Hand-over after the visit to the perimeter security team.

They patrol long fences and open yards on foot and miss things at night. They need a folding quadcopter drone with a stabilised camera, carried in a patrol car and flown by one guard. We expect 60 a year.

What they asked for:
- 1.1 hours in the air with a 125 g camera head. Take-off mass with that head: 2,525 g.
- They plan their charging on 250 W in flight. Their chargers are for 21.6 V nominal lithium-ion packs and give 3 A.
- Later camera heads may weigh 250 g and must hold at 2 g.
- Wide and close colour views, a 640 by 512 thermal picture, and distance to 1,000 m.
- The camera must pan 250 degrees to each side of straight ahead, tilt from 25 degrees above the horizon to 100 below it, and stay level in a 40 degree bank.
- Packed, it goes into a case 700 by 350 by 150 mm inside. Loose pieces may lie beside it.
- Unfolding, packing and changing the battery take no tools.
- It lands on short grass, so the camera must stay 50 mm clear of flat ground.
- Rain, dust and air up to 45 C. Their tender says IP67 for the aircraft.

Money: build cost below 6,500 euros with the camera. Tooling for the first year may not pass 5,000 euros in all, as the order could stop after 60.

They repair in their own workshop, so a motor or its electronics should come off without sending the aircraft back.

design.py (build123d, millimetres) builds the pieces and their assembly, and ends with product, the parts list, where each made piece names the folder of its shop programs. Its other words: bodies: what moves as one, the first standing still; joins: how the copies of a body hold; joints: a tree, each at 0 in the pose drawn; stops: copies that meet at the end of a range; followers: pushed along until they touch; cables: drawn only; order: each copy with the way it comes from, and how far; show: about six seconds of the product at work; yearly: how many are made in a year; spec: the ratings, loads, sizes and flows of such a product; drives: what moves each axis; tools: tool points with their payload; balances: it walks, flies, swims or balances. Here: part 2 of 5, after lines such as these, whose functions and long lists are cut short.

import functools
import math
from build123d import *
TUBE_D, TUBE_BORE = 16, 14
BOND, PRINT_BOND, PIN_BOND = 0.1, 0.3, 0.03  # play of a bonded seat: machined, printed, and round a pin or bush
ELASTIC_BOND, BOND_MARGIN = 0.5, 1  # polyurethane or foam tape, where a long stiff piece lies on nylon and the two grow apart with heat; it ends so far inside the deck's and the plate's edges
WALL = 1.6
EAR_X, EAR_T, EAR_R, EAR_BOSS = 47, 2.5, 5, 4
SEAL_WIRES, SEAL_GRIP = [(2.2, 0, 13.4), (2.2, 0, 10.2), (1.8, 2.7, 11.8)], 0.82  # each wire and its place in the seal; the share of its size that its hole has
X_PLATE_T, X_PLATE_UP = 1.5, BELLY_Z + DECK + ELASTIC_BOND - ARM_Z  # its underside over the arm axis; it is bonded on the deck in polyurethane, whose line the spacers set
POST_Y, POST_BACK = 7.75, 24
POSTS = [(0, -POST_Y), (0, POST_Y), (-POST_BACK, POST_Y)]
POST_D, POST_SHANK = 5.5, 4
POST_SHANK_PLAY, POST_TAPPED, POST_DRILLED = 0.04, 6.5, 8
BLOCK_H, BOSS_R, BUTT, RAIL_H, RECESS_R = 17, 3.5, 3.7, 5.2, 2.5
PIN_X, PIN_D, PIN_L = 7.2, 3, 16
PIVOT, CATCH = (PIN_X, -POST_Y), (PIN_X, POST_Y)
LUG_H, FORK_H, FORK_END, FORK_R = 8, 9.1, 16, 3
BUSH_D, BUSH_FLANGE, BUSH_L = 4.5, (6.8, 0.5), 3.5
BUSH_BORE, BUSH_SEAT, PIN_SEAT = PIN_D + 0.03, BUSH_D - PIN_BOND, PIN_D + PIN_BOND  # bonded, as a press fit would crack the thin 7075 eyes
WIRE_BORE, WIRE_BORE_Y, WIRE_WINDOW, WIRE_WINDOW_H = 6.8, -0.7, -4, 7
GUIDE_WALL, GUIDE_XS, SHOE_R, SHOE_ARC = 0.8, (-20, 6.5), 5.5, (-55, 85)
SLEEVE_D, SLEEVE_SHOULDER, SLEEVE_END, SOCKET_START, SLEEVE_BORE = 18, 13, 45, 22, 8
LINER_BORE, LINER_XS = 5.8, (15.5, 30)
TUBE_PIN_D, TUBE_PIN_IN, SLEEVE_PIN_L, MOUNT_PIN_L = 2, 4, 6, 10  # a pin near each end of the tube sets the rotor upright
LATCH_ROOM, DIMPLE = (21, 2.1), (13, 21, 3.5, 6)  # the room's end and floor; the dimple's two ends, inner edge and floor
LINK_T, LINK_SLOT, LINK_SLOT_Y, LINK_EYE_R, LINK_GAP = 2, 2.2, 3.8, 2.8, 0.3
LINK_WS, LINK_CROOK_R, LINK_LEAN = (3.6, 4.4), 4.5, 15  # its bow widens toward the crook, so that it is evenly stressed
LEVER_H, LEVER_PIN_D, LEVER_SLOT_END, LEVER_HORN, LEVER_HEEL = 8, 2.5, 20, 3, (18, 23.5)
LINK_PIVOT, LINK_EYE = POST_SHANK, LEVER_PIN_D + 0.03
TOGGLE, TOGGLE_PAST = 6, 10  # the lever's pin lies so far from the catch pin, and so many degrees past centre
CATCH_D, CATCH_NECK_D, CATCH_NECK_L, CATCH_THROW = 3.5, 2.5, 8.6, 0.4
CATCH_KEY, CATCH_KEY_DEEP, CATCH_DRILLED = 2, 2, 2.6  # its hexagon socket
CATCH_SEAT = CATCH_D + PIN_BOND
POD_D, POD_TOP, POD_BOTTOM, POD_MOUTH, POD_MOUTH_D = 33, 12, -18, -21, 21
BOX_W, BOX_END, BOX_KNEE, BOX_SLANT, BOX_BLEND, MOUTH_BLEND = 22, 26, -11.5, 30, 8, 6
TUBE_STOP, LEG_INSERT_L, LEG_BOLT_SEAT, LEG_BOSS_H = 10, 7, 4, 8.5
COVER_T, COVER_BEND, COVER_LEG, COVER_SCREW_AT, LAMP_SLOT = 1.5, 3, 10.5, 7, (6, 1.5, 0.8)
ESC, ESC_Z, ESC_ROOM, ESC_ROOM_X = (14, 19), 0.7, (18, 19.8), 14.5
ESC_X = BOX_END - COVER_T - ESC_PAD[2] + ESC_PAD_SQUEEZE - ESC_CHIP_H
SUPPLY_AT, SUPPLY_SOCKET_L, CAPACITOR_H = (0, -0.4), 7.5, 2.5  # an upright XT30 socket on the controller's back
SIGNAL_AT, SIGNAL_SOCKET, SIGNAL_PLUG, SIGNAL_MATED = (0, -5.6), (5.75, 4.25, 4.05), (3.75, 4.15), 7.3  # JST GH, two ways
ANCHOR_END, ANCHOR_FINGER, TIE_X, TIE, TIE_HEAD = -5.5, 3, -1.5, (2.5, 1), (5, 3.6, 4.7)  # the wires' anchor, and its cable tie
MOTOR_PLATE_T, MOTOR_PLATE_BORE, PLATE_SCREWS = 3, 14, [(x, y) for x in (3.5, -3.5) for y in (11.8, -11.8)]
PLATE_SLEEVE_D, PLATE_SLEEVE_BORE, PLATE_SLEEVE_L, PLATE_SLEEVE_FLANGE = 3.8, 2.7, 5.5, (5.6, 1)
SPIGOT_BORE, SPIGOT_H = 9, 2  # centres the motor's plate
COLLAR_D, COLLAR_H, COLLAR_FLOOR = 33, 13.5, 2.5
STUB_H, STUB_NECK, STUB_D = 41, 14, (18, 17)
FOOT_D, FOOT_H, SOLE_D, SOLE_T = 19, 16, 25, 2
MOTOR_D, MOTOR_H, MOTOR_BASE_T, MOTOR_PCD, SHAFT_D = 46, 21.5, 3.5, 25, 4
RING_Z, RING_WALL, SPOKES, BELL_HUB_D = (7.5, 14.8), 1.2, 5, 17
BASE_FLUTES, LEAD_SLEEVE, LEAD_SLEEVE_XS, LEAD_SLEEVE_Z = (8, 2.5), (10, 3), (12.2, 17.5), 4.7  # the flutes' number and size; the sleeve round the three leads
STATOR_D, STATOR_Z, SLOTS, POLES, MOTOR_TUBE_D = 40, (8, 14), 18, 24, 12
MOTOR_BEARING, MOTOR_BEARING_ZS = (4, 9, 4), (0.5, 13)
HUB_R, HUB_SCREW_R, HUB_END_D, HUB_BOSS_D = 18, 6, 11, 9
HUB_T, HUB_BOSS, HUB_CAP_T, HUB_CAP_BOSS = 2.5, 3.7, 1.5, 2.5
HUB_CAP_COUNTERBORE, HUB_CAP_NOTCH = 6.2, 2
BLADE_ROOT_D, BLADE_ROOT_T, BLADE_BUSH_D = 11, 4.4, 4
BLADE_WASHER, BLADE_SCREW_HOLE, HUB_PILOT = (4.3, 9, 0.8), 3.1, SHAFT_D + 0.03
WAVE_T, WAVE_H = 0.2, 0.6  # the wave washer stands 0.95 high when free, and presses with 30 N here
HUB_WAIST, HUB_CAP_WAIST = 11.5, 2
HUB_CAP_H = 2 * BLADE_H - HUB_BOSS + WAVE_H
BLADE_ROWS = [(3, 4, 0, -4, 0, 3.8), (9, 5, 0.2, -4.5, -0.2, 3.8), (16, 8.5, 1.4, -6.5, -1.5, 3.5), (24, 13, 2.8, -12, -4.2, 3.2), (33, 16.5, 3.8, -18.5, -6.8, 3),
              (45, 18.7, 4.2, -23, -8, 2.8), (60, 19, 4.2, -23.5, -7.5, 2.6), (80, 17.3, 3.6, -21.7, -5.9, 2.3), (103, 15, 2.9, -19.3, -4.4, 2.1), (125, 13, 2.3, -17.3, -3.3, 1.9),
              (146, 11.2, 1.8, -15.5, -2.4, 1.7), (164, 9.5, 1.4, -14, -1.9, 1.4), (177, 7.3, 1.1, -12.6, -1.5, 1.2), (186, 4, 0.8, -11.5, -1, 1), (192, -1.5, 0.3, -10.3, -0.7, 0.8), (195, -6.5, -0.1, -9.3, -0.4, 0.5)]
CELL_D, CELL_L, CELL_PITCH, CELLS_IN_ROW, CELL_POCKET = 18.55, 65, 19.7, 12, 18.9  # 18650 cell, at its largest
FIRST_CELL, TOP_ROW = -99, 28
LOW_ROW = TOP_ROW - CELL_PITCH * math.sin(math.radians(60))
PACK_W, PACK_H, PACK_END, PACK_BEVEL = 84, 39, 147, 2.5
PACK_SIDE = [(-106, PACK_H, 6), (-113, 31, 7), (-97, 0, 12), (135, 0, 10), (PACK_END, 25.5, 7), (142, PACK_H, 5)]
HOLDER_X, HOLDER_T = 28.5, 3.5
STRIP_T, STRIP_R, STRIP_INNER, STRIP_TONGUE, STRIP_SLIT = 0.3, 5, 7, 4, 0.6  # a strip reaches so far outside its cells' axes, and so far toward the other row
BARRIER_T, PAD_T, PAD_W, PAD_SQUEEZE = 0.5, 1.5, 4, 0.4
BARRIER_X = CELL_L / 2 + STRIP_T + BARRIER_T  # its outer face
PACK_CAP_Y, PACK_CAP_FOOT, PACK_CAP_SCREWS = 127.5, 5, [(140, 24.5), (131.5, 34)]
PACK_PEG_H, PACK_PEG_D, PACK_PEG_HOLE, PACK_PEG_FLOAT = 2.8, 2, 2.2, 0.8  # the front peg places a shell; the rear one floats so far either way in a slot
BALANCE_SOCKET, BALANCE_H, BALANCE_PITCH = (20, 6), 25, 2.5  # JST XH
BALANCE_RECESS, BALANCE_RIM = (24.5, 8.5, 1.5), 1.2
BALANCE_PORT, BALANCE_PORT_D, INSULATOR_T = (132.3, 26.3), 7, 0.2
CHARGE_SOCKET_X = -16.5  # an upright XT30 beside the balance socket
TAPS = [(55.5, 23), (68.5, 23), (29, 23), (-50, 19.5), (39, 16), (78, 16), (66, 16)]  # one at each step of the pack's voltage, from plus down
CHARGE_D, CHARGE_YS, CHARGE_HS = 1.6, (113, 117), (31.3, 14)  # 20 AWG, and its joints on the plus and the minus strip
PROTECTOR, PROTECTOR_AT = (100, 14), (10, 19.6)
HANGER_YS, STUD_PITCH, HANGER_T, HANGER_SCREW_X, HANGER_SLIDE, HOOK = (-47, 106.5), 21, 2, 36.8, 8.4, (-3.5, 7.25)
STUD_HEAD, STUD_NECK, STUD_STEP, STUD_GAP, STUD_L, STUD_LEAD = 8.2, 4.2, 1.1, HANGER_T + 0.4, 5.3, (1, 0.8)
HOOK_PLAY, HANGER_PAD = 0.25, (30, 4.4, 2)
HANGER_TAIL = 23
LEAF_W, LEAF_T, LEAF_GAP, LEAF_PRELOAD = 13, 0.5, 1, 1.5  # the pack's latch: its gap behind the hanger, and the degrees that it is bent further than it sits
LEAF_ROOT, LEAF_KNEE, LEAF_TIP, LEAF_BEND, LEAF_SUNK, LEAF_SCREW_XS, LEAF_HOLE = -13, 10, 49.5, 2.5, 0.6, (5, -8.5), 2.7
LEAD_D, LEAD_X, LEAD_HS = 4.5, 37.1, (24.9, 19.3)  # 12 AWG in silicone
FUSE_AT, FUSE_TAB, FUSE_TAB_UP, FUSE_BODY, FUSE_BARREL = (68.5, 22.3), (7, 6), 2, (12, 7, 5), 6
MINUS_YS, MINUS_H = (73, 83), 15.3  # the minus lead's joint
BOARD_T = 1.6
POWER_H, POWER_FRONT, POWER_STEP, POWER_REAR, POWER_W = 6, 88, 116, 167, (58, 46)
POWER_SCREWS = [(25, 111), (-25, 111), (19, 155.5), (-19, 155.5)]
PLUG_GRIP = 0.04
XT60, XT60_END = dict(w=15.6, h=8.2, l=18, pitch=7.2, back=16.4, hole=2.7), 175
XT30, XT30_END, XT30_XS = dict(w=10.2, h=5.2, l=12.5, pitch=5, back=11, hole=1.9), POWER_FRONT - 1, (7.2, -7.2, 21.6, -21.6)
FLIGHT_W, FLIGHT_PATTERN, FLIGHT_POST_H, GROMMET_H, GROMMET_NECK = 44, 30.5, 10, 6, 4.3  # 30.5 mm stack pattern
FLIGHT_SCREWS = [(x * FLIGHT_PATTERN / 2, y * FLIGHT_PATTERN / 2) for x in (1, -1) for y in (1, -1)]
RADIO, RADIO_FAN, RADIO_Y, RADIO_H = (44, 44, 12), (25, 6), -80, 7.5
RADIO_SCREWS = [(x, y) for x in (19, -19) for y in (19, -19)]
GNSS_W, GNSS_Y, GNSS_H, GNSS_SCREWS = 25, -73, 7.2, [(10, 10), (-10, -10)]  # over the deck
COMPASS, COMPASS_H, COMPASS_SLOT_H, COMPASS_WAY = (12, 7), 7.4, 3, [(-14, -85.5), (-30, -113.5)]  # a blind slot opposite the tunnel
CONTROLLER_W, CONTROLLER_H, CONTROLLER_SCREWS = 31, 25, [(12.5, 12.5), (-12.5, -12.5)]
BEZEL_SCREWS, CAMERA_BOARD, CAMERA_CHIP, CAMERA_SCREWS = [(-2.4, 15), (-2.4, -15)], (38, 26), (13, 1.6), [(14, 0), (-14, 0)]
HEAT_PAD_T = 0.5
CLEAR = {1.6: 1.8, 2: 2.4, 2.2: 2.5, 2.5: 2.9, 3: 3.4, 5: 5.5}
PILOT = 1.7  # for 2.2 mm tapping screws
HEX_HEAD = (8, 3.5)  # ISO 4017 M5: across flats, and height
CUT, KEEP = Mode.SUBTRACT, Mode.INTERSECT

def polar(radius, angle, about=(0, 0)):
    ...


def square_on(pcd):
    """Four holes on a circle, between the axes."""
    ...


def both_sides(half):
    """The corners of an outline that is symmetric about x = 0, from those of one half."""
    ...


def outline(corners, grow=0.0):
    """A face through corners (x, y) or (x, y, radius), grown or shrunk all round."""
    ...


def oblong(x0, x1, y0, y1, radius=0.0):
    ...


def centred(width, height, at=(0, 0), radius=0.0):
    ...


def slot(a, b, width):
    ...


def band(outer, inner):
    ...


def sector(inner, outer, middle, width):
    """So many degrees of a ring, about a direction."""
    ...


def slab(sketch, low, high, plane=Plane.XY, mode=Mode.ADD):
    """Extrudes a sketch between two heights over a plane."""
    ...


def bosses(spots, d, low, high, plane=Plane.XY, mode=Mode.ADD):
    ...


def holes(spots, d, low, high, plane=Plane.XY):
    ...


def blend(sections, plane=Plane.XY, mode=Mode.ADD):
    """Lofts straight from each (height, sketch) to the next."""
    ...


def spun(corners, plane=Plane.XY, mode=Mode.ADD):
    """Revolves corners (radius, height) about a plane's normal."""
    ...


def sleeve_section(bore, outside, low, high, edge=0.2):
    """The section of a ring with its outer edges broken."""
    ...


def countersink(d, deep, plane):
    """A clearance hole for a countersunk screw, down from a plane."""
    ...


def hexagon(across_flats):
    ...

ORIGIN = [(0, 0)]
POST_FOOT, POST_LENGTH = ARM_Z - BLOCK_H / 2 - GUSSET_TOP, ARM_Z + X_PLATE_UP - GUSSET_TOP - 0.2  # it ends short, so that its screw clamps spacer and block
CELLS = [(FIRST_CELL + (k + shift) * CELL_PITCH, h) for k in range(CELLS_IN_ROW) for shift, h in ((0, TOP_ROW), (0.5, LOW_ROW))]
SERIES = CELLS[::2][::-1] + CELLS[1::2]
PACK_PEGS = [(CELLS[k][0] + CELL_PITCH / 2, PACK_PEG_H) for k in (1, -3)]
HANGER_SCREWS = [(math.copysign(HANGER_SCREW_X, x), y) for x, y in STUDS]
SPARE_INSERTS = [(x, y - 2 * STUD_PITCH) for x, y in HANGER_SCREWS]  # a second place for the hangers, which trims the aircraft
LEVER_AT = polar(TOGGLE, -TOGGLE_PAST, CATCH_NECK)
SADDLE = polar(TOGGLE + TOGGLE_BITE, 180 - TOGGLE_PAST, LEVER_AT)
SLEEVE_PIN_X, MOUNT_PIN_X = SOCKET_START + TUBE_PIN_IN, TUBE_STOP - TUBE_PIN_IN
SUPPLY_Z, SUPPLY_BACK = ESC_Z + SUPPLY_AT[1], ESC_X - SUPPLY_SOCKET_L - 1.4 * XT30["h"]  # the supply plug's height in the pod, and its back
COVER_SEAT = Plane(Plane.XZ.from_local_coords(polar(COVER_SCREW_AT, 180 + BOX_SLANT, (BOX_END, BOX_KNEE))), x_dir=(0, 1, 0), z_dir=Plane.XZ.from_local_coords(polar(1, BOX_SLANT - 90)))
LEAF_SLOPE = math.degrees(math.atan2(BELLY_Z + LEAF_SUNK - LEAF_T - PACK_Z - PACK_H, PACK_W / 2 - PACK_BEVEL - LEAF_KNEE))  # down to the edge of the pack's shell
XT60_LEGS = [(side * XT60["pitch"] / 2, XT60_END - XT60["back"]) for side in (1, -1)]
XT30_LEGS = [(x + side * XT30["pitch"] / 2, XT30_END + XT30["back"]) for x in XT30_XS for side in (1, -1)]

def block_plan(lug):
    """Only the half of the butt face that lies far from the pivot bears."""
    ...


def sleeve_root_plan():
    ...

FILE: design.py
def make_hinge_sleeve():
    """Takes the arm tube. Its two prongs carry the pivot and the latch's catch pin, and butt against the block."""
    half, radius, socket = BLOCK_H / 2, SLEEVE_D / 2, (TUBE_D + BOND) / 2
    with BuildPart() as sleeve:
        slab(sleeve_root_plan(), -half, half)
        slab(oblong(SLEEVE_SHOULDER, SLEEVE_END, -15, 15), -half, half, mode=CUT)
        spun([(0, SLEEVE_SHOULDER), (radius, SLEEVE_SHOULDER), (radius, SLEEVE_END - 0.3), (radius - 0.3, SLEEVE_END), (socket + 0.3, SLEEVE_END),
              (socket, SLEEVE_END - 0.3), (socket, SOCKET_START), (0, SOCKET_START)], Plane.YZ)
        holes(ORIGIN, SLEEVE_BORE, 0, SLEEVE_END, Plane.YZ)
        slab(oblong(-5, FORK_END, -FORK_H / 2, FORK_H / 2, FORK_R), -15, 15, Plane.XZ, CUT)
        slab(oblong(-5, LATCH_ROOM[0], -FORK_H / 2, FORK_H / 2, FORK_R), -15, -LATCH_ROOM[1], Plane.XZ, CUT)
        start, end, edge, floor = DIMPLE
        for low, high in ((floor, radius), (-radius, -floor)):
            slab(oblong(start, end, edge, 15, 1.5), low, high, mode=CUT)
        holes([PIVOT], PIN_SEAT, -half, half)
        holes([CATCH], CATCH_SEAT, -half, half)
        holes([(SLEEVE_PIN_X, 0)], TUBE_PIN_D + PIN_BOND, 0, radius, Plane.XZ)
    return sleeve.part


def make_hinge_bush():
    flange_d, flange_t = BUSH_FLANGE
    bore, seat = BUSH_BORE / 2, BUSH_SEAT / 2
    with BuildPart() as bush:
        spun([(bore, -BUSH_L), (seat - 0.2, -BUSH_L), (seat, 0.3 - BUSH_L), (seat, 0), (flange_d / 2, 0), (flange_d / 2, flange_t), (bore, flange_t)])
    return bush.part


def make_wire_guide():
    """Lines the block's window and bore, so that the wires slide on nylon as the arm folds."""
    (start, end), height, outside = GUIDE_XS, WIRE_WINDOW_H - PRINT_BOND, WIRE_BORE - PRINT_BOND
    bend, floor = WIRE_WINDOW - WIRE_WINDOW_H / 2, -WIRE_BORE_Y - height / 2
    with BuildPart() as guide:
        slab(slot((start - 5, 0), (bend, 0), height), floor, 15, Plane.XZ)
        slab(block_plan(False), -height, height, mode=KEEP)
        slab(oblong(start, end, -15, 15), -height, height, mode=KEEP)
        bosses([(WIRE_BORE_Y, 0)], outside, bend, end, Plane.YZ)
        slab(slot((start - 5, 0), (bend, 0), height - 2 * GUIDE_WALL), floor + GUIDE_WALL, 15, Plane.XZ, CUT)
        holes([(WIRE_BORE_Y, 0)], outside - 2 * GUIDE_WALL, bend, end, Plane.YZ)
    return guide.part


def make_wire_shoe():
    """Pads the block's lug, so that the wires of a folded arm bend at three diameters."""
    half, (first, last) = (WIRE_WINDOW_H - PRINT_BOND) / 2, SHOE_ARC
    with BuildPart() as shoe:
        slab(sector(BOSS_R + BOND / 2, SHOE_R, (first + last) / 2, last - first), -half, half)
        fillet(shoe.edges().filter_by(Axis.Z).sort_by_distance((0, 0, 0))[-2:], 1)
    return shoe.part


def make_wire_liner():
    """Lines the sleeve's bore, backs the tube's end, and covers the tube's pin."""
    (start, end), bore, nose, core = LINER_XS, LINER_BORE / 2, (SLEEVE_BORE - PRINT_BOND) / 2, (TUBE_BORE - PRINT_BOND) / 2
    with BuildPart() as liner:
        spun([(bore, start, 0.6), (nose, start), (nose, SOCKET_START), (core, SOCKET_START), (core, end - 0.5), (core - 0.5, end), (core - 1.5, end), (bore, end - 2.5, 2)], Plane.YZ)
        holes([(SLEEVE_PIN_X, 0)], TUBE_PIN_D + PRINT_BOND, 0, core, Plane.XZ)
    return liner.part


def make_catch_pin():
    """Its eccentric neck stands at mid throw on true parts, and takes up 0.4 mm of tolerance or wear either way. A key turns it until the lever shuts
    with 18 N on its blade, which draws the link to 400 N; it is set in medium threadlocker, which the key breaks to set it anew."""
    half, neck = PIN_L / 2, CATCH_NECK_L / 2
    with BuildPart() as pin:
        spun(sleeve_section(0, CATCH_D, -half, half))
        holes(ORIGIN, CATCH_SEAT, -neck, neck)
        bosses([(0, CATCH_THROW)], CATCH_NECK_D, -neck, neck)
        slab(hexagon(CATCH_KEY), half - CATCH_KEY_DEEP, half, mode=CUT)
        holes(ORIGIN, CATCH_KEY, half - CATCH_DRILLED, half)
    return pin.part


def make_latch_link():
    """Swings on the inner post, and bows round the outer post and the catch pin to the lever. The bow is the latch's spring, of 2950 N/mm:
    it bears 460 MPa when shut, and 770 MPa at most over centre, where it gives 0.09 mm more."""
    inner, eye, lean = POST_Y + POST_SHANK / 2 + LINK_GAP, BOSS_R + 0.2, math.tan(math.radians(LINK_LEAN))
    near, far = (polar(LINK_EYE_R, way + LINK_LEAN, LEVER_AT) for way in (180, 0))
    knee, crown = (inner + width for width in LINK_WS)
    with BuildSketch() as plan:
        add(outline([(-POST_BACK, POST_Y - 2), (9 - POST_BACK, inner, 15), (near[0] - lean * (inner - near[1]), inner, LINK_CROOK_R), near, far,
                     (far[0] - lean * (crown - far[1]), crown, 5), (8 - POST_BACK, knee, 15), polar(eye, 90 + LINK_LEAN, POSTS[2])]))
        with Locations(POSTS[2]):
            Circle(eye)
        with Locations(LEVER_AT):
            Circle(LINK_EYE_R)
        fillet(plan.vertices().sort_by_distance((eye - POST_BACK, POST_Y, 0))[0], 3)
    with BuildPart() as link:
        slab(plan.sketch, -LINK_T / 2, LINK_T / 2)
        holes([POSTS[2]], LINK_PIVOT, -LINK_T, LINK_T)
        holes([LEVER_AT], LINK_EYE, -LINK_T, LINK_T)
    return link.part


def lever_plan():
    """Two horns beside the saddle, a belly round the pin, a heel that rests on the sleeve, and a finger blade."""
    upper, lower = (polar(LEVER_HORN, way - TOGGLE_PAST, SADDLE) for way in (90, 270))
    belly, heel = polar(TOGGLE + 2, -TOGGLE_PAST, lower), SLEEVE_D / 2
    return outline([(*lower, 0.8), (*belly, 3), (LEVER_HEEL[0], heel, 1.6), (LEVER_HEEL[1], heel, 0.8), (21.3, 12.5, 2.5), (27.5, 18.4, 7), (40.5, 19.4, 1.2), (40.5, 22.4, 1.2),
                    (25.5, 21.6, 9), (15.5, 14.5, 12), (*upper, 0.8)])


def make_latch_lever():
    """A toggle: its greased saddle turns on the catch pin. The horn under the pin keeps it from being prised out over its heel."""
    with BuildPart() as lever:
        slab(lever_plan(), -LEVER_H / 2, LEVER_H / 2)
        slab(oblong(0, LEVER_SLOT_END, 0, 25), -LINK_SLOT / 2, LINK_SLOT / 2, mode=CUT)
        holes([LEVER_AT, SADDLE], LEVER_PIN_D + PIN_BOND, -LEVER_H, LEVER_H)
    return lever.part


def make_post():
    shank = (POST_SHANK - POST_SHANK_PLAY) / 2
    with BuildPart() as post:
        spun([(0, 0), (POST_D / 2 - 0.2, 0), (POST_D / 2, 0.2), (POST_D / 2, POST_FOOT), (shank, POST_FOOT), (shank, POST_LENGTH - 0.2), (shank - 0.2, POST_LENGTH), (0, POST_LENGTH)])
        for end, way in ((0, 1), (POST_LENGTH, -1)):
            spun([(0, end), (1.25, end), (1.25, end + way * POST_TAPPED), (1.02, end + way * POST_TAPPED), (1.02, end + way * POST_DRILLED), (0, end + way * (POST_DRILLED + 0.37))], mode=CUT)
    return post.part


def make_spacer():
    with BuildPart() as spacer:
        spun(sleeve_section(POST_SHANK + 0.1, POST_D + 0.3, 0, X_PLATE_UP - BLOCK_H / 2))
    return spacer.part


# ---------------------------------------------------------------- Arm ends and legs
def make_tube(length):
    with BuildPart() as tube:
        spun(sleeve_section(TUBE_BORE, TUBE_D, 0, length, 0.3))
    return tube.part


def make_arm_tube(reach):
    """Is cross-drilled in a jig for the sleeve's pin, and square to that for the mount's"""
    length = reach + TUBE_STOP - SOCKET_START
    with BuildPart() as tube:
        add(make_tube(length))
        holes([(0, TUBE_PIN_IN)], TUBE_PIN_D + PIN_BOND, -TUBE_D, TUBE_D, Plane.YZ)
        holes([(0, length - TUBE_PIN_IN)], TUBE_PIN_D + PIN_BOND, -TUBE_D, TUBE_D, Plane.XZ)
    return tube.part


def cover_section():
    """An upright face, and a leg that is bent in under the box."""
    knee, inner = (BOX_END, BOX_KNEE), (BOX_END - COVER_T, BOX_KNEE + COVER_T * math.tan(math.radians(45 - BOX_SLANT / 2)))
    toe = polar(COVER_LEG, 180 + BOX_SLANT, knee)
    return outline([(BOX_END, POD_TOP), (inner[0], POD_TOP), (*inner, COVER_BEND), polar(COVER_T, 90 + BOX_SLANT, toe), toe, (*knee, COVER_BEND + COVER_T)])


def make_motor_mount():
    """Is pinned and bonded on the tube; it carries the motor's plate above, the leg below, and the speed controller outboard."""
    radius, seat, bore, (flange_d, flange_t) = POD_D / 2, POD_TOP - MOTOR_PLATE_T, (TUBE_D + PRINT_BOND) / 2, PLATE_SLEEVE_FLANGE
    toe, floor = polar(COVER_LEG + 1.2, 180 + BOX_SLANT, (BOX_END, BOX_KNEE)), ESC_Z - ESC_ROOM[1] / 2
    spigot, edge, wall = (MOTOR_PLATE_BORE - PRINT_BOND) / 2, (ESC[0] + PRINT_BOND) / 2, ESC_ROOM[0] / 2
    with BuildSketch() as plan:
        Circle(radius)
        add(oblong(0, BOX_END, -BOX_W / 2, BOX_W / 2))
        fillet(plan.vertices().filter_by_position(Axis.X, 1, radius), BOX_BLEND)
    with BuildPart() as mount:
        slab(plan.sketch, toe[1], seat)
        slab(oblong(0, BOX_END, -BOX_W / 2, BOX_W / 2), seat, POD_TOP)
        slab(outline([(-POD_D, toe[1]), toe, (BOX_END, BOX_KNEE, COVER_BEND + COVER_T), (BOX_END, POD_TOP), (-POD_D, POD_TOP)]), -POD_D, POD_D, Plane.XZ, KEEP)
        spun([(0, POD_BOTTOM), (radius - 0.5, POD_BOTTOM), (radius, toe[1]), (radius, seat), (0, seat)])
        slab(cover_section(), -BOX_W, BOX_W, Plane.XZ, CUT)
        # The tube's mouth, blended into the pod below
        blend([(x, slot((0, 0), (0, -drop), POD_MOUTH_D + grow)) for x, drop, grow in ((POD_MOUTH, 0.1, -2), (POD_MOUTH + 1, 0.2, 0), (-11, MOUTH_BLEND, 1.4))], Plane.YZ)
        spun([(0, POD_MOUTH), (bore + 0.4, POD_MOUTH), (bore, POD_MOUTH + 0.4), (bore, TUBE_STOP), (6.5, TUBE_STOP), (6.5, ESC_ROOM_X), (0, ESC_ROOM_X)], Plane.YZ, CUT)
        holes([(MOUNT_PIN_X, 0)], TUBE_PIN_D + BOND, POD_BOTTOM, 0)
        # The plate's seat and spigot, pockets for the motor's screws, and the plate's own sleeves, which a key reaches past the tube
        holes(ORIGIN, POD_D + 0.6, seat, POD_TOP)
        spun([(SPIGOT_BORE / 2, seat), (spigot, seat), (spigot, seat + SPIGOT_H - 0.5), (spigot - 0.5, seat + SPIGOT_H), (SPIGOT_BORE / 2, seat + SPIGOT_H)])
        holes(square_on(MOTOR_PCD), 6.1, seat - 2, seat)
        holes(PLATE_SCREWS, flange_d + PRINT_BOND, POD_BOTTOM, seat - PLATE_SLEEVE_L + flange_t)
        holes(PLATE_SCREWS, PLATE_SLEEVE_D + PRINT_BOND, POD_BOTTOM, seat)
        holes(ORIGIN, 6, POD_BOTTOM, POD_BOTTOM + LEG_INSERT_L + 1.2)  # for the leg's insert
        # Speed controller's room, with a pocket for the signal plug and two stepped ledges that seat and centre the board
        slab(centred(*ESC_ROOM, (0, ESC_Z), 1), ESC_ROOM_X, BOX_END, Plane.YZ, CUT)
        slab(centred(SIGNAL_PLUG[0] + 1.4, SIGNAL_PLUG[1] + 1.2, (0, ESC_Z + SIGNAL_AT[1])), ESC_X - SIGNAL_MATED - 0.8, ESC_ROOM_X, Plane.YZ, CUT)
        for side in (1, -1):
            ledge = [(-1.2, edge - 1), (0, edge - 1), (0, edge), (0.8, edge), (1.4, edge + 0.6), (1.4, wall), (-1.2, wall)]
            slab(outline([(ESC_X + x, side * y) for x, y in ledge]), floor - 0.5, floor + ESC_ROOM[1] + 0.5)
        # The motor's plug comes down a slot that is open to the cover; the rotor's wash comes in there too, and leaves by the drains
        holes([(ESC_ROOM_X + 1.2, side * 6.5) for side in (1, -1)], 2.2, POD_BOTTOM, floor + 1)
        slab(oblong(radius + 1.5, BOX_END, -edge, edge, 1), floor + ESC_ROOM[1], POD_TOP, mode=CUT)
        holes(ORIGIN, 3, -COVER_T - 6.5, 0, COVER_SEAT)
    return mount.part

def make_motor_plate():
    """Takes the motor's four screws; motor and plate come off together."""
    with BuildPart() as plate:
        bosses(ORIGIN, POD_D, 0, MOTOR_PLATE_T)
        holes(ORIGIN, MOTOR_PLATE_BORE, 0, MOTOR_PLATE_T)
        holes(square_on(MOTOR_PCD), CLEAR[3], 0, MOTOR_PLATE_T)
        holes(PLATE_SCREWS, 2.5, 0, MOTOR_PLATE_T)
    return plate.part


def make_plate_sleeve():
    """Is potted in the mount with epoxy while its screw draws it to the seated plate, which fills whatever play the print leaves.
    The plate is then clamped on metal, and no preload rests on nylon."""
    (flange_d, flange_t), bore, outside = PLATE_SLEEVE_FLANGE, PLATE_SLEEVE_BORE / 2, PLATE_SLEEVE_D / 2
    with BuildPart() as sleeve:
        spun([(bore, 0), (flange_d / 2, 0), (flange_d / 2, flange_t), (outside, flange_t), (outside, PLATE_SLEEVE_L - 0.15), (outside - 0.15, PLATE_SLEEVE_L), (bore, PLATE_SLEEVE_L)])
    return sleeve.part


def make_mount_cover():
    """Is the speed controller's heat sink, in the rotor's wash; its slot shows the controller's lamp."""
    length, width, height = LAMP_SLOT
    with BuildPart() as cover:
        slab(cover_section(), -BOX_W / 2, BOX_W / 2, Plane.XZ)
        slab(slot(((width - length) / 2, height), ((length - width) / 2, height), width), BOX_END - COVER_T, BOX_END, Plane.YZ, CUT)
        countersink(2, COVER_T, COVER_SEAT)
    return cover.part


def make_wire_anchor():
    """The arm's wires are tied to its neck, and its foot hands their pull to the mount. Its finger stands behind the supply plug, and keeps that home."""
    under, finger, web = SUPPLY_Z + XT30["h"] / 2 + 0.2, SUPPLY_BACK - 0.2, (XT30["pitch"] - SEAL_WIRES[0][0]) / 2
    low, high, back = SUPPLY_Z - 1.2, SUPPLY_Z + SEAL_WIRES[0][0] / 2, finger - ANCHOR_FINGER
    with BuildPart() as anchor:
        bosses(ORIGIN, TUBE_BORE - 1.5, back, ESC_ROOM_X, Plane.YZ)
        slab(oblong(back, ESC_ROOM_X, under, POD_TOP), -BOX_W, BOX_W, Plane.XZ, KEEP)
        slab(oblong(-XT30["w"] / 2, XT30["w"] / 2, under, POD_TOP - MOTOR_PLATE_T - 0.4, 0.8), ESC_ROOM_X, ESC_X - CAPACITOR_H - 0.2, Plane.YZ)
        slab(outline([(ANCHOR_END, low), (finger, low, 0.5), (finger, under), (back, under), (back, high, 0.6), (ANCHOR_END + 1.4, high), (ANCHOR_END + 1.4, under), (ANCHOR_END, under)]), -web, web, Plane.XZ)
    return anchor.part


def leg_bolt_seat():
    """Keys the head of the bolt by which a leg or stub is screwed on by hand"""
    slab(hexagon(HEX_HEAD[0] + PRINT_BOND), -LEG_BOSS_H, -LEG_BOLT_SEAT, mode=CUT)
    holes(ORIGIN, CLEAR[5], -LEG_BOLT_SEAT, 0)


def make_leg_collar():  # the leg is screwed off for packing, and has no hinge to fold it under its arm
    radius, bore, core = COLLAR_D / 2, (TUBE_D + PRINT_BOND) / 2, (TUBE_BORE - PRINT_BOND) / 2
    with BuildPart() as collar:
        spun([(0, 0), (radius - 2, 0), (radius + 0.2, -1.6), (radius + 0.2, -8), (11, -COLLAR_H), (bore + 0.4, -COLLAR_H), (bore, 0.4 - COLLAR_H), (bore, -COLLAR_FLOOR),
              (core, -COLLAR_FLOOR), (core, 0.5 - LEG_BOSS_H), (core - 0.5, -LEG_BOSS_H), (0, -LEG_BOSS_H)])
        slab(outline([polar(radius + 0.4, 15 + 30 * k) for k in range(12)]), -COLLAR_H, 0, mode=KEEP)
        leg_bolt_seat()
    return collar.part


def make_rear_stub():
    top, tip = STUB_D[0] / 2, STUB_D[1] / 2
    with BuildPart() as stub:
        spun([(0, 0), (POD_D / 2 - 1.2, 0), (POD_D / 2 - 1.8, -3.5, 3), (top, -STUB_NECK + 1.5, 8), (tip, -STUB_H, 2), (tip - 3, -STUB_H), (top - 3, -LEG_BOSS_H), (0, -LEG_BOSS_H)])
        leg_bolt_seat()
    return stub.part


def make_foot():
    bore = (TUBE_D + PRINT_BOND) / 2
    with BuildPart() as foot:
        spun([(0, 0), (SOLE_D / 2, 0, 0.6), (SOLE_D / 2, SOLE_T, 0.8), (FOOT_D / 2, SOLE_T, 1), (FOOT_D / 2, FOOT_H), (bore + 0.3, FOOT_H), (bore, FOOT_H - 0.3), (bore, SOLE_T), (0, SOLE_T)])
        slab(centred(2.6, 3, (0, SOLE_T + 2.6), 0.6), bore - 1, FOOT_D, Plane.YZ, CUT)  # vent for the glue
    return foot.part


# ---------------------------------------------------------------- Rotor motor, bought as one unit
def make_motor_base():
    top, (flutes, flute_d) = MOTOR_BEARING_ZS[1] + MOTOR_BEARING[2], BASE_FLUTES
    with BuildPart() as base:
        spun([(4.5, 0), (POD_D / 2, 0), (POD_D / 2, MOTOR_BASE_T - 0.6), (POD_D / 2 - 0.6, MOTOR_BASE_T), (MOTOR_TUBE_D / 2, MOTOR_BASE_T), (MOTOR_TUBE_D / 2, top), (4.5, top),
              (4.5, MOTOR_BEARING_ZS[1]), (3.8, MOTOR_BEARING_ZS[1]), (3.8, 4.5), (4.5, 4.5)])
        holes(square_on(MOTOR_PCD), 3, 0, MOTOR_BASE_T)
        holes([polar(11, 90 * k) for k in range(4)], 7, 0, MOTOR_BASE_T)
        holes([polar(POD_D / 2, 360 * (k + 0.5) / flutes) for k in range(flutes)], flute_d, 0, MOTOR_BASE_T)
        slab(lead_sleeve_section(), *LEAD_SLEEVE_XS, Plane.YZ, CUT)
    return base.part


def lead_sleeve_section(inset=0.0):
    width, height = LEAD_SLEEVE
    return slot(*[(side * (width - height) / 2, LEAD_SLEEVE_Z) for side in (-1, 1)], height - 2 * inset)


def make_lead_sleeve():
    with BuildPart() as sleeve:
        slab(band(lead_sleeve_section(), lead_sleeve_section(0.5)), *LEAD_SLEEVE_XS, Plane.YZ)
    return sleeve.part


@functools.cache
def toothed_core(bore, outside, teeth):
    """A stator lamination."""
    radius = outside / 2
    with BuildSketch() as core:
        Circle((bore / 2 + radius) * 0.38 if outside > 30 else bore / 2 + 0.5)
        with PolarLocations(0, teeth):
            add(outline([(1, -radius / 20), (0.94 * radius, -radius / 20), (0.94 * radius, -2.3 * radius / teeth), (0.99 * radius, -2.4 * radius / teeth),
                         (0.99 * radius, 2.4 * radius / teeth), (0.94 * radius, 2.3 * radius / teeth), (0.94 * radius, radius / 20), (1, radius / 20)]))
        Circle(bore / 2, mode=CUT)
    return core.sketch


def coil(start, end, teeth, gap):
    half = math.tan(math.pi / teeth)
    return outline([(start, gap - start * half), (end, gap - end * half, gap * 2), (end, end * half - gap, gap * 2), (start, start * half - gap)])


def make_motor_stator():
    with BuildPart() as stator:
        slab(toothed_core(MOTOR_TUBE_D, STATOR_D, SLOTS), *STATOR_Z)
    return stator.part


def make_motor_windings():
    low, high = STATOR_Z[0] - 1.6, STATOR_Z[1] + 1.4
    with BuildPart() as windings:
        for k in range(SLOTS):
            slab(Rot(0, 0, 360 * k / SLOTS) * coil(10.2, 18.6, SLOTS, 0.35), low, high)
        spun([(10.5, low - 0.8), (11.7, low - 0.8), (11.7, low + 0.3), (10.5, low + 0.3)])
        slab(toothed_core(MOTOR_TUBE_D, STATOR_D, SLOTS), *STATOR_Z, mode=CUT)
    return windings.part


def make_motor_bell():
    """Hub, five pairs of spokes and the rim."""
    radius, hub, rim = MOTOR_D / 2, BELL_HUB_D / 2, RING_Z[1]
    spoke = outline([(hub - 1, MOTOR_H - 2.8), (radius - 1.6, rim + 0.5), (radius - 1.6, rim + 1.6), (hub - 1, MOTOR_H - 0.9)])
    with BuildPart() as bell:
        spun([(SHAFT_D / 2, MOTOR_H - 4.5), (2.8, MOTOR_H - 4.5), (2.8, MOTOR_H - 4), (hub, MOTOR_H - 4), (hub, MOTOR_H), (SHAFT_D / 2, MOTOR_H)])
        spun([(radius - 2.2, rim), (radius, rim), (radius, rim + 1), (radius - 0.8, rim + 1.7), (radius - 2.2, rim + 1.7)])
        for k in range(SPOKES):
            for low in (-2.6, 1.2):
                slab(spoke, low, low + 1.4, Plane.XZ.rotated((0, 0, 20 + 360 * k / SPOKES)))
        holes([(0, HUB_SCREW_R), (0, -HUB_SCREW_R)], 3, MOTOR_H - 4, MOTOR_H)
    return bell.part


def make_motor_ring():
    with BuildPart() as ring:
        spun(sleeve_section(MOTOR_D - 2 * RING_WALL, MOTOR_D, *RING_Z))
    return ring.part


def make_motor_magnets():
    outside = MOTOR_D / 2 - RING_WALL
    with BuildSketch() as magnets:
        Circle(outside)
        Circle(outside - 0.3, mode=CUT)
        with PolarLocations(outside - 0.85, POLES):
            Rectangle(1.3, 4.2)
    with BuildPart() as ring:
        slab(magnets.sketch, *STATOR_Z)
    return ring.part


def make_motor_shaft():  # with its circlip
    radius, clip = SHAFT_D / 2, MOTOR_BEARING_ZS[0]
    with BuildPart() as shaft:
        spun([(0, -1.2), (radius, -1.2), (radius, clip - 0.6), (2.8, clip - 0.6), (2.8, clip), (radius, clip), (radius, MOTOR_H + 2.2), (radius - 0.3, MOTOR_H + 2.5), (0, MOTOR_H + 2.5)])
    return shaft.part


def make_bearing_ring(size, inner):
    """One ring of a shielded ball bearing; balls and shields count to the outer one."""
    bore, outside, width = size
    race = bore + 0.32 * (outside - bore)
    with BuildPart() as ring:
        if inner:
            spun([(bore / 2, 0), (race / 2, 0), (race / 2, width), (bore / 2, width)])
        else:
            shield = outside / 2 - 0.16 * (outside - bore)
            spun([(race / 2 + 0.03, 0.3), (shield, 0.3), (shield, 0), (outside / 2, 0), (outside / 2, width), (shield, width), (shield, width - 0.3), (race / 2 + 0.03, width - 0.3)])
    return ring.part


# ---------------------------------------------------------------- Propeller
HUB_ENDS, HUB_SCREWS = [(HUB_R, 0), (-HUB_R, 0)], [(0, HUB_SCREW_R), (0, -HUB_SCREW_R)]


def hub_plan(waist):
    """A bar between the two blade pivots that swells or narrows to waist, half its width, at its middle."""
    end = HUB_END_D / 2
    with BuildSketch() as plan:
        add(outline([(HUB_R, 3.5), (HUB_R / 2 - 1, 6.6, 6), (0, waist, 3.5), (1 - HUB_R / 2, 6.6, 6), (-HUB_R, 3.5), (-HUB_R, -3.5), (1 - HUB_R / 2, -6.6, 6), (0, -waist, 3.5), (HUB_R / 2 - 1, -6.6, 6), (HUB_R, -3.5)]))
        with Locations(*HUB_ENDS):
            Circle(end)
        fillet([v for v in plan.vertices() if HUB_R - end < abs(v.X) < HUB_R], 2)
    return plan.sketch


def hub_windows():
    return [outline([(side * 4, 0, 1.6), (side * 8.3, 4.4, 1.6), (side * 12.8, 0, 1.6), (side * 8.3, -4.4, 1.6)]) for side in (1, -1)]


def make_hub():
    with BuildPart() as hub:
        slab(hub_plan(HUB_WAIST), 0, HUB_T)
        bosses(HUB_ENDS, HUB_BOSS_D, 0, HUB_BOSS)
        for window in hub_windows():
            slab(window, 0, HUB_T, mode=CUT)
        holes(ORIGIN, HUB_PILOT, 0, HUB_T)
        holes(HUB_SCREWS, CLEAR[3], 0, HUB_T)
        holes(HUB_ENDS, 3, 0, HUB_BOSS)
    return hub.part


def make_hub_cap():
    """The blade screws' heads are sunk in its two bosses; a notch at each tip drains their seats."""
    with BuildPart() as cap:
        slab(hub_plan(HUB_CAP_WAIST), 0, HUB_CAP_T)
        bosses(HUB_ENDS, HUB_END_D, HUB_CAP_T, HUB_CAP_BOSS)
        for window in hub_windows():
            slab(window, 0, HUB_CAP_BOSS, mode=CUT)
        holes(HUB_ENDS, BLADE_SCREW_HOLE, 0, HUB_CAP_T)
        holes(HUB_ENDS, HUB_CAP_COUNTERBORE, HUB_CAP_T, HUB_CAP_BOSS)
        for x, y in HUB_ENDS:
            slab(slot((x, y), (x + math.copysign(HUB_END_D, x), y), HUB_CAP_NOTCH), HUB_CAP_T, HUB_CAP_BOSS, mode=CUT)
    return cap.part


def make_blade_bush():
    """Takes the screw's load, so that only the wave washer presses on the blade: 17 N mm of friction."""
    with BuildPart() as bush:
        spun(sleeve_section(BLADE_SCREW_HOLE, BLADE_BUSH_D, 0, HUB_CAP_H - HUB_BOSS, 0.1))
    return bush.part


def make_wave_washer():
    wave = (WAVE_H - WAVE_T) / 2
    rims = [Edge.make_spline([(*polar(d / 2, angle), wave + wave * math.cos(math.radians(2 * angle))) for angle in range(0, 360, 15)], periodic=True) for d in BLADE_WASHER[:2]]
    with BuildPart() as washer:
        extrude(Face.make_surface_from_curves(*rims), WAVE_T, dir=(0, 0, 1))
    return washer.part


def aerofoil(station, lead_y, lead_z, trail_y, trail_z, thickness):
    """A cambered section; near the root it is nearly an ellipse."""
    lead, chord = Vector(lead_y, lead_z), Vector(trail_y - lead_y, trail_z - lead_z)
    normal, wing = Vector(chord.Y, -chord.X).normalized(), min(max((station - 9) / 24, 0), 1)
    skins = []
    for side in (1, -1):
        skin = []
        for share in (0, 0.04, 0.15, 0.35, 0.6, 0.85, 1):
            foil = 2.6 * math.sqrt(share) * (1 - share)
            half = thickness / 2 * (wing * foil + (1 - wing) * 2 * math.sqrt(share * (1 - share)))
            skin.append(lead + chord * share + normal * (side * half + wing * 0.14 * chord.length * share * (1 - share)))
        skins.append(skin)
    with BuildSketch() as section:
        with BuildLine():
            for skin in skins:
                Spline(*skin)
        make_face()
    return Plane.YZ.offset(station) * section.sketch


@functools.cache
def make_blade(clockwise):
    with BuildPart() as blade:
        loft([aerofoil(*row) for row in BLADE_ROWS])
        bosses(ORIGIN, BLADE_ROOT_D, -BLADE_ROOT_T / 2, BLADE_ROOT_T / 2)
        holes(ORIGIN, BLADE_BUSH_D + 0.1, -BLADE_ROOT_T, BLADE_ROOT_T)
        if clockwise:
            mirror(about=Plane.XZ, mode=Mode.REPLACE)
    return blade.part


# ---------------------------------------------------------------- Battery
def make_cell():
    """Flat-topped: its plus cap lies level with the ring on its shoulder."""
    radius, shoulder = CELL_D / 2, CELL_L - INSULATOR_T
    with BuildPart() as cell:
        spun([(0, 0), (radius - 0.4, 0), (radius, 0.5), (radius, shoulder - 0.5), (radius - 0.4, shoulder), (4, shoulder), (4, CELL_L), (0, CELL_L)])
    return cell.part


def make_cell_insulator():
    """Keeps the strip off the can's rim round the plus pole."""
    with BuildPart() as ring:
        bosses(ORIGIN, CELL_D - 0.8, 0, INSULATOR_T)
        holes(ORIGIN, 9, 0, INSULATOR_T)
    return ring.part


def make_cell_holder():
    front, (rear, height) = PACK_PEGS
    with BuildPart() as holder:
        slab(outline(PACK_SIDE), 0, HOLDER_T)
        holes(CELLS, CELL_POCKET, 0, HOLDER_T)
        holes(PACK_CAP_SCREWS, CLEAR[2.2], 0, HOLDER_T)
        holes([front], PACK_PEG_HOLE, 0, HOLDER_T)
        slab(slot((rear - PACK_PEG_FLOAT, height), (rear + PACK_PEG_FLOAT, height), PACK_PEG_HOLE), 0, HOLDER_T, mode=CUT)
        holes([BALANCE_PORT], BALANCE_PORT_D, 0, HOLDER_T)
    return holder.part


def cells_plan(columns, grow):
    """Covers the ends of so many cells in each row, from the first."""
    run, (slant, drop) = (columns - 1) * CELL_PITCH, (CELL_PITCH / 2, LOW_ROW - TOP_ROW)
    return outline([(0, 0), (run, 0), (run + slant, drop), (slant, drop)], grow)


def row_plan(count, grow=0.0):
    """Covers the ends of so many cells in the top row, from the first."""
    return oblong(-STRIP_R - grow, (count - 1) * CELL_PITCH + STRIP_R + grow, -STRIP_INNER - grow, STRIP_R + grow, STRIP_R - 1 + grow)


def strip_tongues(cells):
    """A tongue over each pole is pressed down for its weld."""
    inner, outer = STRIP_TONGUE / 2, STRIP_TONGUE / 2 + STRIP_SLIT
    slit = outline(both_sides([(inner, -inner, 1), (inner, outer), (outer, outer), (outer, -outer, 1 + STRIP_SLIT)]))
    for y, height in cells:
        slab(Pos(y - FIRST_CELL, height - TOP_ROW) * Rot(0, 0, 180 * (height == TOP_ROW)) * slit, 0, STRIP_T, mode=CUT)


def make_row_strip(count):  # nickel-clad copper, laser-welded to the cells
    """Joins the ends of so many cells in one row."""
    with BuildPart() as strip:
        slab(row_plan(count), 0, STRIP_T)
        strip_tongues(CELLS[:2 * count:2])
    return strip.part


def make_bridge_strip():
    """Leads from the top row to the lower one, over the four foremost cells of each."""
    with BuildPart() as strip:
        slab(cells_plan(4, STRIP_R), 0, STRIP_T)
        strip_tongues(CELLS[:8])
    return strip.part


def make_barrier():
    """Fish paper over all the strips of one side; only the fuse, the leads and the taps reach through it."""
    with BuildPart() as barrier:
        slab(Pos(*CELLS[0]) * cells_plan(CELLS_IN_ROW, STRIP_R + 1), 0, BARRIER_T)
        for cell, turn in ((SERIES[11], 0), (SERIES[-1], 180)):
            slab(Pos(*cell) * Rot(0, 0, turn) * row_plan(CELLS_IN_ROW, 0.8), 0, BARRIER_T)
        holes(TAPS, 2, 0, BARRIER_T)
        slab(centred(FUSE_TAB[0] + 0.6, FUSE_TAB[1] + 0.6, (FUSE_AT[0], FUSE_AT[1] + FUSE_TAB_UP), 0.3), 0, BARRIER_T, mode=CUT)
        for ys, height, d in [((MINUS_YS[0], MINUS_YS[1] + 5), MINUS_H, LEAD_D)] + [(CHARGE_YS, height, CHARGE_D + 0.4) for height in CHARGE_HS]:
            slab(slot(*[(y, height) for y in ys], d), 0, BARRIER_T, mode=CUT)
    return barrier.part


def make_fuse():
    """Its tab is welded on the plus strip, and its barrel takes the plus lead."""
    (length, width, height), start, lead = FUSE_BODY, FUSE_TAB[0] / 2, LEAD_X - BARRIER_X + BARRIER_T
    with BuildPart() as fuse:
        slab(centred(*FUSE_TAB, (0, FUSE_TAB_UP)), 0, BARRIER_T)
        slab(oblong(start - 1, start + length, -width / 2, width / 2, 1), BARRIER_T, BARRIER_T + height)
        bosses([(0, lead)], LEAD_D, start + length - 2, start + length + FUSE_BARREL, Plane.YZ)
    return fuse.part


def make_pack_pad():
    with BuildPart() as pad:
        slab(oblong(-STRIP_R, (CELLS_IN_ROW - 1) * CELL_PITCH + STRIP_R, -PAD_W / 2, PAD_W / 2, 1), 0, PAD_T)
    return pad.part


def make_pack_shell(side):
    """Covers the welded ends of the cells on one side, and takes the hangers' screws. The left one holds the leads, and the right one the protection board."""
    rim, face, pads = HOLDER_X + HOLDER_T, PACK_W / 2, BARRIER_X + PAD_T - PAD_SQUEEZE
    inserts = [(x, y) for x, y in HANGER_SCREWS + SPARE_INSERTS if x > 0]
    with BuildPart() as shell:
        blend([(rim, outline(PACK_SIDE)), (face - PACK_BEVEL, outline(PACK_SIDE)), (face, outline(PACK_SIDE, -PACK_BEVEL))], Plane.YZ)
        room = outline(PACK_SIDE, -WALL)
        blend([(rim, room), (face - PACK_BEVEL - 0.6, room), (face - WALL, outline(PACK_SIDE, -WALL - 1.5))], Plane.YZ, CUT)
        # Ribs behind the cells, pegs and screw bosses
        for y, height in CELLS[:2]:
            slab(oblong(y, y + (CELLS_IN_ROW - 1) * CELL_PITCH, height - 0.6, height + 0.6), pads, face - 1, Plane.YZ)
        bosses(PACK_PEGS, 4, rim, face - PACK_BEVEL, Plane.YZ)
        bosses(PACK_PEGS, PACK_PEG_D, rim - 2.5, rim, Plane.YZ)
        for x, y in inserts:
            slab(oblong(BARRIER_X + 0.2, face - 1.5, y - 3, y + 3), PACK_H - 5.7, PACK_H - 1.2)
        holes(inserts, 3.5, PACK_H - 4.7, PACK_H)
        if side > 0:
            # A rib grips the plus lead and parts it from the minus; both leave bedded in the shell's glue
            middle = sum(LEAD_HS) / 2
            slab(oblong(FUSE_AT[0] + 42, PACK_END - 8, middle - 0.5, middle + 0.5), pads + 0.6, face - 1, Plane.YZ)
            holes([(LEAD_X, height) for height in LEAD_HS], LEAD_D + 0.2, -PACK_END, -PACK_CAP_Y, Plane.XZ)
        else:
            mirror(about=Plane.YZ, mode=Mode.REPLACE)
    return shell.part


def make_pack_cap():
    """Closes the pack's rear end between the holders, and shows the sockets for balancing and charge. Its wall runs at full thickness down past the last cell."""
    room = CELL_POCKET / 2 + 0.3
    behind = CELLS[-1][0] + room
    with BuildSketch() as side:
        add(outline(PACK_SIDE))
        add(oblong(PACK_CAP_Y, PACK_END + 1, PACK_CAP_FOOT, PACK_H + 1), mode=KEEP)
        add(outline([(PACK_CAP_Y - 1, LOW_ROW), (behind, LOW_ROW), (behind, 21.5, 8), (PACK_CAP_Y - 1, 21.5)]), mode=CUT)
        with Locations(CELLS[-1]):
            Circle(room, mode=CUT)
    with BuildPart() as cap:
        slab(side.sketch, -HOLDER_X, HOLDER_X, Plane.YZ)
        slab(outline(PACK_SIDE, -WALL), 8 - HOLDER_X, HOLDER_X - 8, Plane.YZ, CUT)
        for low, high in ((-HOLDER_X, 7 - HOLDER_X), (HOLDER_X - 7, HOLDER_X)):
            holes(PACK_CAP_SCREWS, PILOT, low, high, Plane.YZ)
        holes([BALANCE_PORT], BALANCE_PORT_D, -HOLDER_X, HOLDER_X, Plane.YZ)
        slab(centred(*[size + 2 * BALANCE_RIM for size in BALANCE_RECESS[:2]], (0, BALANCE_H), 3 + BALANCE_RIM), -PACK_END, 7 - PACK_END, Plane.XZ)
        slab(centred(XT30["h"] + 2 * WALL, XT30["w"] + 2 * WALL, (CHARGE_SOCKET_X, BALANCE_H), 1), -PACK_END, 7 - PACK_END, Plane.XZ)
        slab(centred(*BALANCE_RECESS[:2], (0, BALANCE_H), 3), -PACK_END, BALANCE_RECESS[2] - PACK_END, Plane.XZ, CUT)
        slab(centred(BALANCE_SOCKET[0] + PRINT_BOND, BALANCE_SOCKET[1] + PRINT_BOND, (0, BALANCE_H)), -PACK_END, 7 - PACK_END, Plane.XZ, CUT)
        slab(centred(XT30["h"] + PRINT_BOND, XT30["w"] + PRINT_BOND, (CHARGE_SOCKET_X, BALANCE_H)), -PACK_END, 7 - PACK_END, Plane.XZ, CUT)
    return cap.part


def make_hanger():
    """Ties the pack's two shells together; four forward-facing hooks slide onto the studs under the ears."""
    inner, side, tip, neck = HOLDER_X + HOLDER_T, PACK_W / 2 + 0.3, EAR_X + EAR_R, STUD_NECK / 2 + HOOK_PLAY
    half = [(inner, -2.5, 2), (inner, -22, 3), (side, -22, 3)]
    for y in (-STUD_PITCH / 2, STUD_PITCH / 2):
        half += [(side, y + HOOK[0], 1.05), (tip, y + HOOK[0], 1.2), (tip, y + HOOK[1], 2.5), (side, y + HOOK[1], 1.6)]
    half += [(side, HANGER_TAIL, 3), (inner, HANGER_TAIL, 3), (inner, 2.5, 2)]
    with BuildPart() as hanger:
        slab(outline(both_sides(half)), 0, HANGER_T)
        for x in (1, -1):
            for y in (-STUD_PITCH / 2, STUD_PITCH / 2):
                slab(slot((x * EAR_X, y - 4), (x * EAR_X, y), 2 * neck), 0, HANGER_T, mode=CUT)
                slab(Pos(x * EAR_X, y) * outline(both_sides([(neck + 0.8, -4), (neck, -2)])), 0, HANGER_T, mode=CUT)
                countersink(2.5, HANGER_T, Plane((x * HANGER_SCREW_X, y, HANGER_T)))
    return hanger.part


def make_hanger_pad():
    """Is squeezed against the belly, and so keeps the hooks from rattling on their studs."""
    with BuildPart() as pad:
        slab(centred(*HANGER_PAD[:2], radius=1), 0, HANGER_PAD[2])
    return pad.part


def make_stud():
    """The cone on its lower head lifts a hook against the pads."""
    head, neck, low, (run, rise) = STUD_HEAD / 2, STUD_NECK / 2, -STUD_STEP - STUD_GAP, STUD_LEAD
    with BuildPart() as stud:
        spun([(1.25, 0), (head, 0), (head, -STUD_STEP), (neck, -STUD_STEP), (neck, low), (head - run, low), (head, low - rise), (head, 0.3 - STUD_L), (head - 0.3, -STUD_L), (1.25, -STUD_L)])
    return stud.part


def leaf_plan():
    """The latch as it is cut. Its front edge is straight behind the hanger, and swept back along the thumb's tab."""
    return outline([(LEAF_ROOT, 0), (PACK_W / 2 + 0.5, 0), (LEAF_TIP, 2.7, 1.5), (LEAF_TIP, 8.5, 2.5), (30, LEAF_W, 10), (LEAF_ROOT, LEAF_W)])


def make_pack_latch():
    """A leaf across the belly. The rear hanger lifts it, and it drops behind that as the pack slides home, wherever the hangers are set on the pack;
    it rests on the shell with 2 N. A thumb lifts its tab with 6 N to free the pack."""
    knee, tip = (LEAF_KNEE, -LEAF_T), polar(LEAF_TIP - LEAF_KNEE + 1, -LEAF_SLOPE, (LEAF_KNEE, -LEAF_T))
    blade = Plane((LEAF_KNEE, 0, -LEAF_T), x_dir=(math.cos(math.radians(LEAF_SLOPE)), 0, -math.sin(math.radians(LEAF_SLOPE))), z_dir=Plane.XZ.from_local_coords(polar(1, 90 - LEAF_SLOPE)))
    section = [(LEAF_ROOT, -LEAF_T), (*knee, LEAF_BEND), tip, polar(LEAF_T, 90 - LEAF_SLOPE, tip), (LEAF_KNEE + LEAF_T * math.tan(math.radians(LEAF_SLOPE / 2)), 0, LEAF_BEND + LEAF_T), (LEAF_ROOT, 0)]
    with BuildPart() as leaf:
        slab(outline(section), -LEAF_W, 0, Plane.XZ)
        slab(Pos(-LEAF_KNEE, 0) * leaf_plan(), -LEAF_W, LEAF_W, blade, KEEP)
        holes([(x, LEAF_W / 2) for x in LEAF_SCREW_XS], LEAF_HOLE, -LEAF_T, 0)
    return leaf.part


# ---------------------------------------------------------------- Boards and modules
def power_board_corners():
    wide, narrow = POWER_W[0] / 2, POWER_W[1] / 2
    return both_sides([(wide, POWER_FRONT, 2), (wide, POWER_STEP, 2), (narrow, POWER_STEP, 1.5), (narrow, POWER_REAR - 7, 3), (narrow - 9, POWER_REAR, 3)])


def make_power_board():
    with BuildPart() as board:
        slab(outline(power_board_corners()), 0, BOARD_T)
        holes(POWER_SCREWS, 2.7, 0, BOARD_T)
        holes(XT60_LEGS, XT60["hole"], 0, BOARD_T)
        holes(XT30_LEGS, XT30["hole"], 0, BOARD_T)
    return board.part


def make_flight_board():
    with BuildPart() as board:
        slab(centred(FLIGHT_W, FLIGHT_W, radius=3), 0, BOARD_T)
        holes(FLIGHT_SCREWS, GROMMET_NECK, 0, BOARD_T)
    return board.part


def make_grommet():
    low, high = (GROMMET_H - BOARD_T) / 2, (GROMMET_H + BOARD_T) / 2
    with BuildPart() as grommet:
        spun([(1.5, 0), (3.2, 0, 0.8), (3.2, low), (GROMMET_NECK / 2, low), (GROMMET_NECK / 2, high), (3.2, high), (3.2, GROMMET_H, 0.4), (1.5, GROMMET_H)])
    return grommet.part


def keyed(width, height):
    """The section of an XT plug: two corners on one side are cut off."""
    x, y, key = width / 2, height / 2, height / 3.5
    return outline([(-x, -y), (x - key, -y), (x, key - y), (x, y - key), (x - key, y), (-x, y)])


def make_xt_socket(size):
    """Its mouth lies at z = 0."""
    width, height = size["w"], size["h"]
    with BuildPart() as socket:
        slab(centred(width, height), -size["l"], 0)
        bosses([(side * size["pitch"] / 2, -size["back"]) for side in (1, -1)], size["hole"] - 0.2, 0, height / 2 + BOARD_T + 1, Plane.XZ)
        slab(keyed(width - 1.6, height - 1.6), -0.8 * height, 0, mode=CUT)
    return socket.part


def make_xt_plug(size):
    width, height = size["w"], size["h"]
    with BuildPart() as plug:
        slab(keyed(width - 1.6 + PLUG_GRIP, height - 1.6 + PLUG_GRIP), -0.8 * height, 0)
        slab(keyed(width, height), 0, 1.4 * height)
        for k in range(3):
            slab(band(centred(width + 1, height + 1), centred(width + 1, height - 0.8)), (0.3 + 0.3 * k) * height, (0.42 + 0.3 * k) * height, mode=CUT)
    return plug.part

def make_balance_socket():
    with BuildPart() as socket:
        slab(centred(*BALANCE_SOCKET), -7, 0)
        slab(centred(BALANCE_SOCKET[0] - 1.6, BALANCE_SOCKET[1] - 1.6), -5, 0, mode=CUT)
        bosses([(BALANCE_PITCH * k, 0) for k in range(-3, 4)], 0.7, -5, -1)
    return socket.part


def make_charge_socket():
    """An XT30 with its pins straight behind it; its mouth lies at z = 0."""
    width, height = XT30["w"], XT30["h"]
    with BuildPart() as socket:
        slab(centred(width, height), -SUPPLY_SOCKET_L, 0)
        slab(keyed(width - 1.6, height - 1.6), -0.8 * height, 0, mode=CUT)
    return socket.part


def module(size, spots, parts):
    """A bought board 1 mm thick with its screw holes and its larger parts (width, depth, place, height)."""
    with BuildPart() as board:
        slab(centred(*size, radius=2), 0, 1)
        for width, depth, at, height in parts:
            slab(centred(width, depth, at), *sorted((1 if height > 0 else 0, height)))
        if spots:
            holes(spots, CLEAR[2.2], 0, 1)
    return board.part


def make_radio():
    (width, height), fins = RADIO_FAN, RADIO[2]
    with BuildPart() as radio:
        add(module(RADIO[:2], RADIO_SCREWS, [(32, 40, (0, 0), fins - 4)] + [(1.2, 40, (4.4 * k, 0), fins) for k in range(-3, 4)]))
        slab(centred(width, width, radius=2), fins, fins + height)
        holes(ORIGIN, width - 2, fins, fins + height)
        bosses(ORIGIN, width / 2, fins, fins + height)
    return radio.part


def make_protection_board():
    return module(PROTECTOR, [], [(5, 6, (x, y), 2) for x in (18, 25, 32) for y in (3.4, -3.4)] + [(10, 10, (42, 0), 3.4), (8, 5, (-12, 0), 2.2)])


def make_board_tape():
    with BuildPart() as tape:
        slab(centred(*PROTECTOR), 0, ELASTIC_BOND)
    return tape.part


def make_gnss():
    return module((GNSS_W, GNSS_W), GNSS_SCREWS, [(15, 15, (0, 0), 5.5), (8, 8, (-6, 6), -2)])


def make_compass():
    """Is bonded at the end of its slot, ahead of the pack's cells and 50 mm from the gimbal's leads. The pack gives under 3 microtesla there in hover, and 12 at its 52 A."""
    return module(COMPASS, [], [(3, 3, (-3, 0), 2), (2, 5, (4, 0), 2.4)])


def make_gimbal_controller():
    return module((CONTROLLER_W, CONTROLLER_W), CONTROLLER_SCREWS, [(9, 9, (0, 0), 2.4), (4, 8, (13, 0), 3.6)] + [(4, 4, (x, -10), 2) for x in (-5, 1, 7)])


def make_camera_board():
    """Its processor and two tapped posts face the shell's back."""
    chip, height = CAMERA_CHIP
    with BuildPart() as board:
        add(module(CAMERA_BOARD, [], [(chip, chip, (0, 0), -height), (4, 4, (12, 8), -1)]))
        bosses(CAMERA_SCREWS, 4, -height - HEAT_PAD_T, 0)
        holes(CAMERA_SCREWS, 2, -height - HEAT_PAD_T, 1)
    return board.part
